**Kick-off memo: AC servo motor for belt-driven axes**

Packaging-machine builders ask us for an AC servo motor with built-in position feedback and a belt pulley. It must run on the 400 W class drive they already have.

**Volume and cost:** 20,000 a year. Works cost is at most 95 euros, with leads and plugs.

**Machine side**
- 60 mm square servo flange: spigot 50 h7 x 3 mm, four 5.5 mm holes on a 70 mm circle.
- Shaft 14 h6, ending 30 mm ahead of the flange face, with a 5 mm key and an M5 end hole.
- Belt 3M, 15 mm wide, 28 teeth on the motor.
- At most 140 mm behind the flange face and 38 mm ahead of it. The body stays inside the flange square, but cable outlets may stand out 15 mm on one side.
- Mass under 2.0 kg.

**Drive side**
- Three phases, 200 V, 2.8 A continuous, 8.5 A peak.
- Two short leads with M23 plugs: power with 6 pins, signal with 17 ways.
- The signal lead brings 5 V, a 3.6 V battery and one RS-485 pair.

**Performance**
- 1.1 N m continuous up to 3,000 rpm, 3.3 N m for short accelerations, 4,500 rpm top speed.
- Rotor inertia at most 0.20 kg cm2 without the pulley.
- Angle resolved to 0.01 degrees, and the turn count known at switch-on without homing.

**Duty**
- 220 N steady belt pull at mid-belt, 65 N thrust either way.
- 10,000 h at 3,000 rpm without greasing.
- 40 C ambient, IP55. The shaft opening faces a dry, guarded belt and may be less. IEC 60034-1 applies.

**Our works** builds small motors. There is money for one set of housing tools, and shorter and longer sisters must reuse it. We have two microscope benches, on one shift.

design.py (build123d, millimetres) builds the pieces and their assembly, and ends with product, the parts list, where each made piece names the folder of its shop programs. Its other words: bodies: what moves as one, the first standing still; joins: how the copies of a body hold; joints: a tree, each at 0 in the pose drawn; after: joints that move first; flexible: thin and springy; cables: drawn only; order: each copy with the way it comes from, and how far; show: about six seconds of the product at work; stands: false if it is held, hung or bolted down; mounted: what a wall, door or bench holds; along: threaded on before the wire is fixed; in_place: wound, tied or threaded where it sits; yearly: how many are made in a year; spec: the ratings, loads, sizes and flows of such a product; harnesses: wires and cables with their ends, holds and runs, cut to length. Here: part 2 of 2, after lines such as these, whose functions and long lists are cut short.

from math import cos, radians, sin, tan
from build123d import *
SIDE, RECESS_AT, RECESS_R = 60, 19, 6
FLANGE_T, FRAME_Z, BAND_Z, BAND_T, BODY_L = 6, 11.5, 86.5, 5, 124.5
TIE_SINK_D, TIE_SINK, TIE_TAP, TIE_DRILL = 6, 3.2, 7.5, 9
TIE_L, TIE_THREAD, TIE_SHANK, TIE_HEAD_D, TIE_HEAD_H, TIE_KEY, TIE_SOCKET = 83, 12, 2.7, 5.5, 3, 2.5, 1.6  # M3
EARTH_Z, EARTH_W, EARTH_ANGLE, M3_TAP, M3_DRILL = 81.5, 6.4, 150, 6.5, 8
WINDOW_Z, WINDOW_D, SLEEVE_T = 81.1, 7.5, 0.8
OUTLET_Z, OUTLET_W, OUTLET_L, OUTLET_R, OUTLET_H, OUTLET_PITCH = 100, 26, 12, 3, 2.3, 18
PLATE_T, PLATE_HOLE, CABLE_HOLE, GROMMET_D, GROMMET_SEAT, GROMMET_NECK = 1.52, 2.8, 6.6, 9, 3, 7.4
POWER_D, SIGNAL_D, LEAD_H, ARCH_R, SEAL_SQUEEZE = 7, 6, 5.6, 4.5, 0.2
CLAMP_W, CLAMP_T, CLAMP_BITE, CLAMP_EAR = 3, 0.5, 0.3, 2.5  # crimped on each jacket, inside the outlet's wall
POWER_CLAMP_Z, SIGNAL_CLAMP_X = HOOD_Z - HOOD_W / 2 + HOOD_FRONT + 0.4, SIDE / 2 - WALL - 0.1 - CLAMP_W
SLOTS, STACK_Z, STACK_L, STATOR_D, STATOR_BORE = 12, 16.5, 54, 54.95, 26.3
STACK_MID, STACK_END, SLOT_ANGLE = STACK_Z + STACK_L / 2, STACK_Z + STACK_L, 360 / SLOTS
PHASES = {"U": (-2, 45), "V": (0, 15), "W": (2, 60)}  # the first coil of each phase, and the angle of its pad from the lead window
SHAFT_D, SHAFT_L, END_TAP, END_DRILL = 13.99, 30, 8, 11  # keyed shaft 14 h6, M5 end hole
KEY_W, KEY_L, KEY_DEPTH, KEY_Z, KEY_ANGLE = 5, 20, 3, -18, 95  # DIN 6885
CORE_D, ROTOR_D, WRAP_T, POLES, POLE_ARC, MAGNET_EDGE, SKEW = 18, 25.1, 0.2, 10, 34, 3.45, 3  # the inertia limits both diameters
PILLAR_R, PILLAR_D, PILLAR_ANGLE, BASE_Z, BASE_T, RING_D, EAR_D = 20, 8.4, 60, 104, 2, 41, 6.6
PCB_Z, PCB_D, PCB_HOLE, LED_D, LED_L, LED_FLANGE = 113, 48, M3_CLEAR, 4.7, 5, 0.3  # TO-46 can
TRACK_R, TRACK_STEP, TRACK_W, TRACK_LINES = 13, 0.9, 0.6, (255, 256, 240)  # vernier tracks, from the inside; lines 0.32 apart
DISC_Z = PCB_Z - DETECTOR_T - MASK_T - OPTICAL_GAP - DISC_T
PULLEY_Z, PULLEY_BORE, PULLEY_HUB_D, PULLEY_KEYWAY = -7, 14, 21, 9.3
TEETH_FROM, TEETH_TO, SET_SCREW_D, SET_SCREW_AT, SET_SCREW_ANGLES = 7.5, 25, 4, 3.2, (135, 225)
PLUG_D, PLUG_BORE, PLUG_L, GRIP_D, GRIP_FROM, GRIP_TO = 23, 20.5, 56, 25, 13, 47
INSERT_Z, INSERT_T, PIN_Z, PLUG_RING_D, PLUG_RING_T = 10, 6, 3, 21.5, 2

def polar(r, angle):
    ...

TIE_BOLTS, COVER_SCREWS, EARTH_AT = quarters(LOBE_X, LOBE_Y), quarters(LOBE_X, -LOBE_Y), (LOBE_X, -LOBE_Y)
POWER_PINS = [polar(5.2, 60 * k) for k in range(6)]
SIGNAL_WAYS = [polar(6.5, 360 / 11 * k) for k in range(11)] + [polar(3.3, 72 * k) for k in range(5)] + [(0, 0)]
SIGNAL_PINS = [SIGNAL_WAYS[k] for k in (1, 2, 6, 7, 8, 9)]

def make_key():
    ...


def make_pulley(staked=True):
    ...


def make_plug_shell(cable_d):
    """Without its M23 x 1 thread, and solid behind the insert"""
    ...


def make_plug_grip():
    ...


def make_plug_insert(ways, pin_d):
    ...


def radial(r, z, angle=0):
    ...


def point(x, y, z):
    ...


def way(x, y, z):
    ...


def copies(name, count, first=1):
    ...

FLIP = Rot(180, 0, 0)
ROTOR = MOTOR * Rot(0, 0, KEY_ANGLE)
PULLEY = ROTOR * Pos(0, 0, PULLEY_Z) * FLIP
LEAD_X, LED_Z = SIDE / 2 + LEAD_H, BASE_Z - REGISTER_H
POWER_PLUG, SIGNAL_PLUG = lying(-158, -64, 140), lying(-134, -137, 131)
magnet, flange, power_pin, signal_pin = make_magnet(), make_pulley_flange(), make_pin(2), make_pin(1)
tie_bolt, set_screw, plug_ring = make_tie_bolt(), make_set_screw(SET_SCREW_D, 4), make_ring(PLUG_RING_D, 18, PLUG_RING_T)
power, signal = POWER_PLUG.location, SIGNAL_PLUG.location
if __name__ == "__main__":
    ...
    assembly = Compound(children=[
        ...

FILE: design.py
        ROTOR * radial(PULLEY_BORE / 2 - KEY_DEPTH, KEY_Z) * make_key(),  # Key-1
        PULLEY * make_pulley(),  # Pulley-1
        *[PULLEY * place * flange for place in (Pos(0, 0, TEETH_FROM) * FLIP, Pos(0, 0, TEETH_TO))],  # Pulley flange
        *[PULLEY * radial(SHAFT_D / 2 + 4, SET_SCREW_AT, a) * set_screw for a in SET_SCREW_ANGLES],  # Pulley set screw
        power * make_plug_shell(POWER_D),  # Power plug-1
        power * Pos(0, 0, GRIP_FROM) * make_plug_grip(),  # Power plug grip-1
        power * Pos(0, 0, INSERT_Z) * make_plug_insert(POWER_PINS, 2),  # Power plug insert-1
        power * Pos(0, 0, INSERT_Z - PLUG_RING_T) * plug_ring,  # Power plug ring-1
        *[power * Pos(*p, PIN_Z) * power_pin for p in POWER_PINS],  # Power pin
        signal * make_plug_shell(SIGNAL_D),  # Signal plug-1
        signal * Pos(0, 0, GRIP_FROM) * make_plug_grip(),  # Signal plug grip-1
        signal * Pos(0, 0, INSERT_Z) * make_plug_insert(SIGNAL_WAYS, 1),  # Signal plug insert-1
        signal * Pos(0, 0, INSERT_Z - PLUG_RING_T) * plug_ring,  # Signal plug ring-1
        *[signal * Pos(*p, PIN_Z) * signal_pin for p in SIGNAL_PINS],  # Signal pin
    ])


# ---- Product
def made(folder, material, finish, **more):
    return {"folder": folder, "material": material, "finish": finish, **more}


def put(names, side, travel):
    return {"put": [names] if isinstance(names, str) else names, "from": side, "travel": travel}


def group(name, first, *steps):
    return {"group": name, "steps": [{"put": [first]}, *steps]}


def wound_segment(k):
    """The liners' flaps stand open while the coil is wound, and are then folded over it; drawn shut"""
    return group(f"segment {k + 1}", f"Stator segment-{k + 1}", put(copies("Slot liner", 2, 2 * k + 1), REAR, 60),
                 *[put(name, side, 8) for name, side in zip(copies("Insulator", 2, 2 * k + 1), (REAR, FRONT))],
                 {"put": [f"Coil-{k + 1}"], "in_place": "wound"})


def plug_end(name, plane, kind):
    return {"on": name, "drawn": name, "by": kind, "at": list(plane.origin + plane.z_dir * PLUG_L), "out": list(plane.z_dir)}


def plug_parts(kind):
    return [f"{kind} plug{part}-1" for part in ("", " grip", " insert", " ring")] + copies(f"{kind} pin", 6)


FRONT, REAR, OUT = way(0, 0, -1), way(0, 0, 1), way(1, 0, 0)
KEY_SIDE = way(*polar(1, KEY_ANGLE), 0)
PAINT, RESIN = "#2b2c28 paint", "#2b2c28 plastic"
POWER_UNIT, SIGNAL_UNIT = "M23 power coupler plug, 6 pins, 630 V 20 A", "M23 signal coupler plug, 17 ways, 60 V"
REAR_UNIT = "ball bearing 6000-2RS N, 10 x 26 x 8, grooved outer ring"
POWER_CORES = [("U", "1", "red"), ("V", "2", "white"), ("W", "4", "blue"), ("PE", "3", "green-yellow")]  # 3 is bonded to the shell
SIGNAL_CORES = [("+5V", "8", "red", 0.1), ("GND", "9", "black", 0.1), ("BAT", "2", "orange", 0.01),
                ("GND", "1", "brown", 0.01), ("DATA_A", "3", "blue", 0.03), ("DATA_B", "4", "white", 0.03),
                ("FG", "17", "green", 0)]  # FG is the screen's drain wire
AMPS = 2.8
# Medium-strength thread lock, which also seals the threads of the cover screws
LOCKED = [("Tie bolt", 4, "Front bracket-1"), ("Retainer screw", 3, "Rear bracket-1"), ("Cover screw", 4, "Rear bracket-1"),
          ("Hood screw", 2, "Rear bracket-1"), ("Encoder screw", 3, "Rear bracket-1"), ("Hub set screw", 1, "Disc hub-1"),
          ("Pulley set screw", 2, "Pulley-1")]

product = {
    "name": "AC servo motor 400 W with timing pulley",
    "yearly": 20000,
    "pieces": {
        "Frame": made("frame", "aluminium 6063-T6", PAINT),
        "Front bracket": made("front_bracket", "aluminium A380", PAINT, threads=[
            {"male": False, "d": 3, "pitch": 0.5, "from": [*p, FRAME_Z], "to": [*p, FRAME_Z - TIE_TAP]} for p in TIE_BOLTS]),
        "Rear bracket": made("rear_bracket", "aluminium A380", PAINT),
        "Cover gasket": made("gasket", "rubber NBR", "black rubber"),
        "Encoder cover": made("cover", "PBT-GF30 V0", RESIN),
        "Hood seal": made("hood_seal", "rubber NBR", "black rubber"),
        "Lead hood": made("hood", "aluminium A380", PAINT),
        "Grommet": made("grommet", "rubber NBR", "black rubber"),
        "Cable plate": made("cable_plate", "steel DC01", PAINT),
        "Rating label": made("label", "polyester film", "white plastic"),
        "Stator segment": made("stator_segment", "electrical steel M270-35A", "steel"),
        "Slot liner": made("slot_liner", "aramid paper", "#ece4c8 plastic"),
        "Insulator": made("insulator", "PPS-GF40", "#d8d0b8 plastic"),
        "Coil": made("coil", "copper winding", "copper"),
        "Connection board": made("connection_board", "FR4", "green plastic"),
        "Board cap": made("board_cap", "PPS-GF40", "#d8d0b8 plastic"),
        "Shaft": made("shaft", "steel C45", "steel"),
        "Magnet": made("magnet", "magnet NdFeB", "nickel"),
        "Rotor wrap": made("rotor_wrap", "insulation winding", "#c9c09a plastic"),
        "Bearing retainer": made("bearing_retainer", "steel DC01", "zinc steel"),
        "Encoder base": made("encoder_base", "PPS-GF40", "black plastic"),
        "Disc hub": made("disc_hub", "aluminium 6061-T6", "aluminium"),
        "Code disc": made("code_disc", "soda-lime glass", "clear"),
        "Encoder board": made("encoder_board", "FR4", "green plastic"),
        "Slit mask": made("slit_mask", "soda-lime glass", "clear"),
        "Pulley": made("pulley", "aluminium 6061-T6", "aluminium", set=True),
        "Pulley flange": made("pulley_flange", "aluminium 5052-H32", "aluminium"),
        "Tie bolt": made("tie_bolt", "bolt steel 23MnB4", "zinc steel",
                         threads=[{"male": True, "d": 3, "pitch": 0.5, "from": [0, 0, TIE_THREAD - TIE_L], "to": [0, 0, -TIE_L]}]),
        "Earth screw": {"bought": "ISO7045 M3x6"},
        "Earth lock washer": {"bought": "serrated lock washer DIN 6798 A 3.2", "material": "spring steel", "finish": "zinc steel"},
        "Cover screw": {"bought": "ISO7045 M3x30", "finish": "blackened steel"},
        "Hood screw": {"bought": "ISO7045 M2.5x8", "finish": "blackened steel"},
        "Plate screw": {"bought": "TAPPING 2.5x7", "finish": "blackened steel"},
        "Retainer screw": {"bought": "ISO7045 M3x10"},
        "Encoder screw": {"bought": "ISO7045 M3x16"},
        "Hub set screw": {"bought": "ISO4026 M3x5"},
        "Pulley set screw": {"bought": "ISO4026 M4x4", "finish": "zinc steel"},
        "Front bearing inner": {"bought": "BEARING 6002"},
        "Front bearing outer": {"bought": "BEARING 6002"},
        "Rear bearing inner": {"bought": REAR_UNIT, "material": "bearing steel 100Cr6", "finish": "steel"},
        "Rear bearing outer": {"bought": REAR_UNIT, "material": "bearing steel 100Cr6", "finish": "steel"},
        "Snap ring": {"bought": "snap ring 24.5 x 28.7 x 0.85", "material": "spring steel", "finish": "blackened steel", "flexible": True},
        "Power cable clamp": {"bought": "two-ear crimp clamp 6 to 8, band 3 x 0.5", "material": "stainless steel 304", "finish": "steel"},
        "Signal cable clamp": {"bought": "two-ear crimp clamp 5 to 7, band 3 x 0.5", "material": "stainless steel 304", "finish": "steel"},
        "Wave washer": {"bought": "wave washer 24.4 x 31.2 x 0.4, 3.8 free, 89 N at 2.0",
                        "material": "spring steel", "finish": "blackened steel", "flexible": True},
        "Circlip": {"bought": "circlip DIN 471 10 x 1", "material": "spring steel", "finish": "blackened steel", "flexible": True},
        "Key": {"bought": "parallel key DIN 6885 A 5 x 5 x 20", "material": "steel C45", "finish": "steel"},
        "Counter magnet": {"bought": "disc magnet NdFeB 8 x 2, magnetised across its diameter", "finish": "nickel", "grams": 0.8},
        "Emitter": {"bought": "point-source infrared LED with collimating lens, TO-46, 4 mm beam within 2 degrees, 1.5 V 20 mA",
                    "finish": "nickel", "grams": 0.3},
        "Detector": {"bought": "photodiode array with amplifiers, 3 sine and cosine tracks, 5 V",  # outputs of 0 to 2 V
                     "finish": "black plastic", "grams": 0.2},
        "Power plug": {"bought": POWER_UNIT, "finish": "nickel", "grams": 70},
        "Power plug grip": {"bought": POWER_UNIT, "finish": RESIN, "grams": 6},
        "Power plug insert": {"bought": POWER_UNIT, "finish": "#1c6aa0 plastic", "grams": 3},
        "Power plug ring": {"bought": POWER_UNIT, "finish": "#5c8a30 plastic", "grams": 0.3},
        "Power pin": {"bought": POWER_UNIT, "finish": "brass", "grams": 0.4},
        "Signal plug": {"bought": SIGNAL_UNIT, "finish": "nickel", "grams": 70},
        "Signal plug grip": {"bought": SIGNAL_UNIT, "finish": RESIN, "grams": 6},
        "Signal plug insert": {"bought": SIGNAL_UNIT, "finish": "black plastic", "grams": 3},
        "Signal plug ring": {"bought": SIGNAL_UNIT, "finish": "black plastic", "grams": 0.3},
        "Signal pin": {"bought": SIGNAL_UNIT, "finish": "brass", "grams": 0.1},
    },
    "bodies": {
        "housing": ["Frame-1"],
        "rotor": ["Shaft-1", *copies("Magnet", 2 * POLES), "Rotor wrap-1", "Front bearing inner-1", "Rear bearing inner-1", "Circlip-1",
                  "Disc hub-1", "Hub set screw-1", "Code disc-1", "Counter magnet-1", "Key-1", "Pulley-1",
                  *copies("Pulley flange", 2), *copies("Pulley set screw", 2)],
    },
    "joins": [
        # Both brackets are clamped to the frame by the tie bolts; the sealant on their joint faces is left out
        # The segments slide in on an expanding mandrel, wet with structural epoxy, and are cured on it
        *[[name, "Frame-1", "glue"] for name in copies("Stator segment", SLOTS)],
        *[[f"Stator segment-{k + 1}", f"Stator segment-{(k + 1) % SLOTS + 1}", "glue"] for k in range(SLOTS)],
        *[[f"{piece}-{k + 1}", f"Stator segment-{k // 2 + 1}", "glue"]
          for piece in ("Insulator", "Slot liner") for k in range(2 * SLOTS)],  # trapped by the coil and varnished
        ["Board cap-1", "Connection board-1", "glue"],
        *[[f"Coil-{k // 2 + 1}", f"Insulator-{k + 1}", "glue"] for k in range(2 * SLOTS)],  # wound on and varnished
        *[[name, "Connection board-1", "solder"] for name in copies("Coil", SLOTS)],
        *[[name, other, "glue"] for name in copies("Magnet", 2 * POLES) for other in ("Shaft-1", "Rotor wrap-1")],
        ["Front bearing inner-1", "Shaft-1", "press"], ["Rear bearing inner-1", "Shaft-1", "press"],
        ["Snap ring-1", "Rear bearing outer-1", "snap"],
        ["Code disc-1", "Disc hub-1", "glue"], ["Counter magnet-1", "Disc hub-1", "glue"],
        ["Emitter-1", "Encoder base-1", "glue"],
        ["Detector-1", "Encoder board-1", "solder"], ["Slit mask-1", "Detector-1", "glue"],
        *[["Pulley-1", name, "stake"] for name in copies("Pulley flange", 2)],
        ["Rating label-1", "Frame-1", "glue"],
        *[[name, tapped, "glue"] for screw, count, tapped in LOCKED for name in copies(screw, count)],
    ],
    "joints": [{"name": "shaft", "type": "hinge", "on": "housing", "moves": "rotor", "at": point(0, 0, 0), "axis": FRONT}],
    "harnesses": [
        {"name": "Power", "after": "Hood seal-1",
         "ends": {"plug": {**plug_end("Power plug-1", POWER_PLUG, "M23 6"), "fitted_in_place": True},
                  "strip": {"by": "strip", "at": point(LEAD_X, 0, POWER_CLAMP_Z + CLAMP_W + 0.5), "along": REAR},
                  **{net: {"board": "Connection board-1", "ref": f"J{k + 1}", "out": REAR} for k, net in enumerate(PHASES)},
                  "PE": {"on": "Frame-1", "by": "ring M3", "at": point(*EARTH_AT, EARTH_Z), "out": way(*polar(1, EARTH_ANGLE), 0), "row": REAR}},
         "holds": {"seal": {"by": "Hood seal-1", "at": point(LEAD_X, 0, POWER_CLAMP_Z - 2), "along": REAR},
                   "clamp": {"by": "Power cable clamp-1", "at": point(LEAD_X, 0, POWER_CLAMP_Z + CLAMP_W / 2), "along": REAR},
                   "fork": {"at": point(27, 0, WINDOW_Z + 1.3), "along": OUT}},
         "runs": [["plug", 315, [-208, 22, 14], [-150, 68, 16], [-75, 90, 21], [-42, 62, 27], "seal", 3.5, "clamp", 2, "strip"],
                  ["strip", 11, "fork"],
                  ["fork", 23, "U"], ["fork", 12, "V"], ["fork", 29, point(*polar(23, 40), WINDOW_Z + 2), "W"],
                  ["fork", 22, point(17, -1, WINDOW_Z + 2), "PE"]],  # the earth core has the most slack
         "cables": [{"kind": "4x0.5 cable 600 V", "d": POWER_D, "from": "plug", "to": "strip",
                     "cores": [[net, pin, str(k + 1), colour, AMPS * (net != "PE")] for k, (net, pin, colour) in enumerate(POWER_CORES)]}],
         "wires": [[net, f"strip.{k + 1}", f"{net}.1", f"AWG20 PTFE {colour} 600 V", AMPS * (net != "PE")]
                   for k, (net, _, colour) in enumerate(POWER_CORES)]},
        # The screen is clamped to the plug's shell, and reaches the housing through the board and one of its screws
        {"name": "Encoder", "after": "Encoder screw-1",
         "ends": {"plug": {**plug_end("Signal plug-1", SIGNAL_PLUG, "M23 17"), "fitted_in_place": True},
                  "strip": {"by": "strip", "at": point(SIGNAL_CLAMP_X - 1, 0, OUTLET_Z), "along": way(-1, 0, 0)},
                  "board": {"board": "Encoder board-1", "ref": "J1"}},
         "holds": {"grommet": {"by": "Grommet-1", "at": point(SIDE / 2 + OUTLET_H - GROMMET_SEAT / 2, 0, OUTLET_Z), "along": OUT},
                   "clamp": {"by": "Signal cable clamp-1", "at": point(SIGNAL_CLAMP_X + CLAMP_W / 2, 0, OUTLET_Z), "along": OUT}},
         "runs": [["plug", 375, [-212, -30, 22], [-218, 65, 36], [-172, 118, 43], [-122, 95, 41], "grommet", 4.4, "clamp", 2.5, "strip"],
                  ["strip", 38, point(19, -5, OUTLET_Z), point(22, -9, BASE_Z + 1), point(23, -8, PCB_Z), "board"]],
         "cables": [{"kind": "7x0.14 screened twisted-pair cable", "d": SIGNAL_D, "from": "plug", "to": "strip",
                     "cores": [[net, pin, str(k + 1), colour, amps] for k, (net, pin, colour, amps) in enumerate(SIGNAL_CORES)]}],
         "wires": [[net, f"strip.{k + 1}", f"board.{k + 1}", f"AWG26 {colour}", amps] for k, (net, _, colour, amps) in enumerate(SIGNAL_CORES)]},
        {"name": "Emitter", "after": "Encoder screw-1",
         "ends": {"led": {"on": "Emitter-1", "by": "lead", "at": point(0, TRACK_R, LED_Z - LED_FLANGE), "out": FRONT, "row": OUT},
                  "board": {"board": "Encoder board-1", "ref": "J2"}},
         "runs": [["led", 30, point(0, 19, LED_Z - 2.5), point(0, 25.5, DISC_Z), "board"]],
         "wires": [["LED", "led.1", "board.1", "AWG30 PTFE red", 0.02], ["GND", "led.2", "board.2", "AWG30 PTFE black", 0.02]]},
    ],
    "order": [
        {"put": ["Frame-1"]},
        wound_segment(0),
        group("stator", "@segment 1",
              *[step for k in range(1, SLOTS) for step in (wound_segment(k), put(f"@segment {k + 1}", way(*polar(1, k * SLOT_ANGLE), 0), 20))],
              put("Connection board-1", REAR, 10), put("Board cap-1", REAR, 10)),
        put("@stator", REAR, 80),
        put("Hood seal-1", OUT, 15), put("Power cable clamp-1", OUT, 15),  # both come threaded on the cable
        put("Earth lock washer-1", REAR, 15), put("Earth screw-1", REAR, 15),
        group("rotor", "Shaft-1",
              put(copies("Magnet", POLES), FRONT, 80), put(copies("Magnet", POLES, POLES + 1), REAR, 70),
              {"put": ["Rotor wrap-1"], "in_place": "wound"},
              put(["Front bearing inner-1", "Front bearing outer-1"], FRONT, 45),
              put(["Rear bearing inner-1", "Rear bearing outer-1"], REAR, 30), put("Circlip-1", REAR, 20)),
        put("@rotor", FRONT, 125),  # magnetised, and guided between centres against its pull
        put("Rear bracket-1", REAR, 30), put("Snap ring-1", REAR, 20),
        put("Bearing retainer-1", REAR, 20), put(copies("Retainer screw", 3), REAR, 25),  # to 0.3 N m, which the snap ring bears
        put("Wave washer-1", FRONT, 40), put("Front bracket-1", FRONT, 50), put(copies("Tie bolt", 4), REAR, 100),
        put("Lead hood-1", OUT, 15), put(copies("Hood screw", 2), OUT, 20),
        put("Disc hub-1", REAR, 25), put("Hub set screw-1", KEY_SIDE, 25), put("Counter magnet-1", REAR, 5),
        group("base", "Encoder base-1", put("Emitter-1", FRONT, 20)), put("@base", REAR, 20),
        put("Code disc-1", REAR, 10),  # its tracks are centred to 0.005 under a microscope while the shaft turns; UV light then sets the glue
        # The mask is bonded under a microscope, to 0.01 from the board's two dowel holes
        group("reader", "Encoder board-1", put("Detector-1", FRONT, 5), put("Slit mask-1", FRONT, 5)), put("@reader", REAR, 15),
        put(copies("Encoder screw", 3), REAR, 30),
        put("Cover gasket-1", REAR, 35),
        group("cover", "Encoder cover-1", put("Signal cable clamp-1", FRONT, 15)),
        put("@cover", REAR, 35), put(copies("Cover screw", 4), REAR, 45),  # the cable is drawn out until its clamp meets the wall
        put("Grommet-1", OUT, 10), put("Cable plate-1", OUT, 10), put(copies("Plate screw", 2), OUT, 10),
        put(plug_parts("Power"), [0, 0, 1], 30), put(plug_parts("Signal"), [0, 0, 1], 30),  # crimped and built up on the cables
        put("Rating label-1", OUT, 5), put("Key-1", KEY_SIDE, 10),
        group("pulley", "Pulley-1", put("Pulley flange-1", REAR, 15), put("Pulley flange-2", FRONT, 10)), put("@pulley", FRONT, 30),
        *[put(name, way(*polar(1, KEY_ANGLE - a), 0), 12) for name, a in zip(copies("Pulley set screw", 2), SET_SCREW_ANGLES)],
    ],
    "show": [{"move": {"shaft": 90}, "seconds": 1}, {"move": {"shaft": -90}, "seconds": 1},
             {"move": {"shaft": 1080}, "seconds": 4, "steady": True}],
    "stands": False,
    "mounted": ["Front bracket-1"],
    "spec": {
        # Three phases from a servo drive, which has the fuses and the overload trip; watts of the drive's class, while the shaft gives about 380 at 3,000 rpm; IP55 but for the shaft's gap
        "volts": 200, "watts": 400, "ip": 55, "grams": 1700,
        "mates": [["Front bracket-1", "servo 60", point(0, 0, 0), FRONT], ["Shaft-1", "keyed shaft 14"], ["Pulley-1", "keyed hub 14"],
                  ["Shaft-1", "shaft seat 6002"], ["Front bracket-1", "housing seat 6002"],
                  ["Shaft-1", "shaft seat 6000"], ["Rear bracket-1", "housing seat 6000"]],
        "loads": [{"on": "Pulley-1", "newtons": 245, "way": [0, 0, -1], "at": point(0, 0, PULLEY_Z - (TEETH_FROM + TEETH_TO) / 2)},
                  {"on": "Shaft-1", "newtons": 74, "way": REAR, "at": point(0, 0, -SHAFT_L)},
                  {"joint": "shaft", "newton_metres": 3.8}],
    },
}
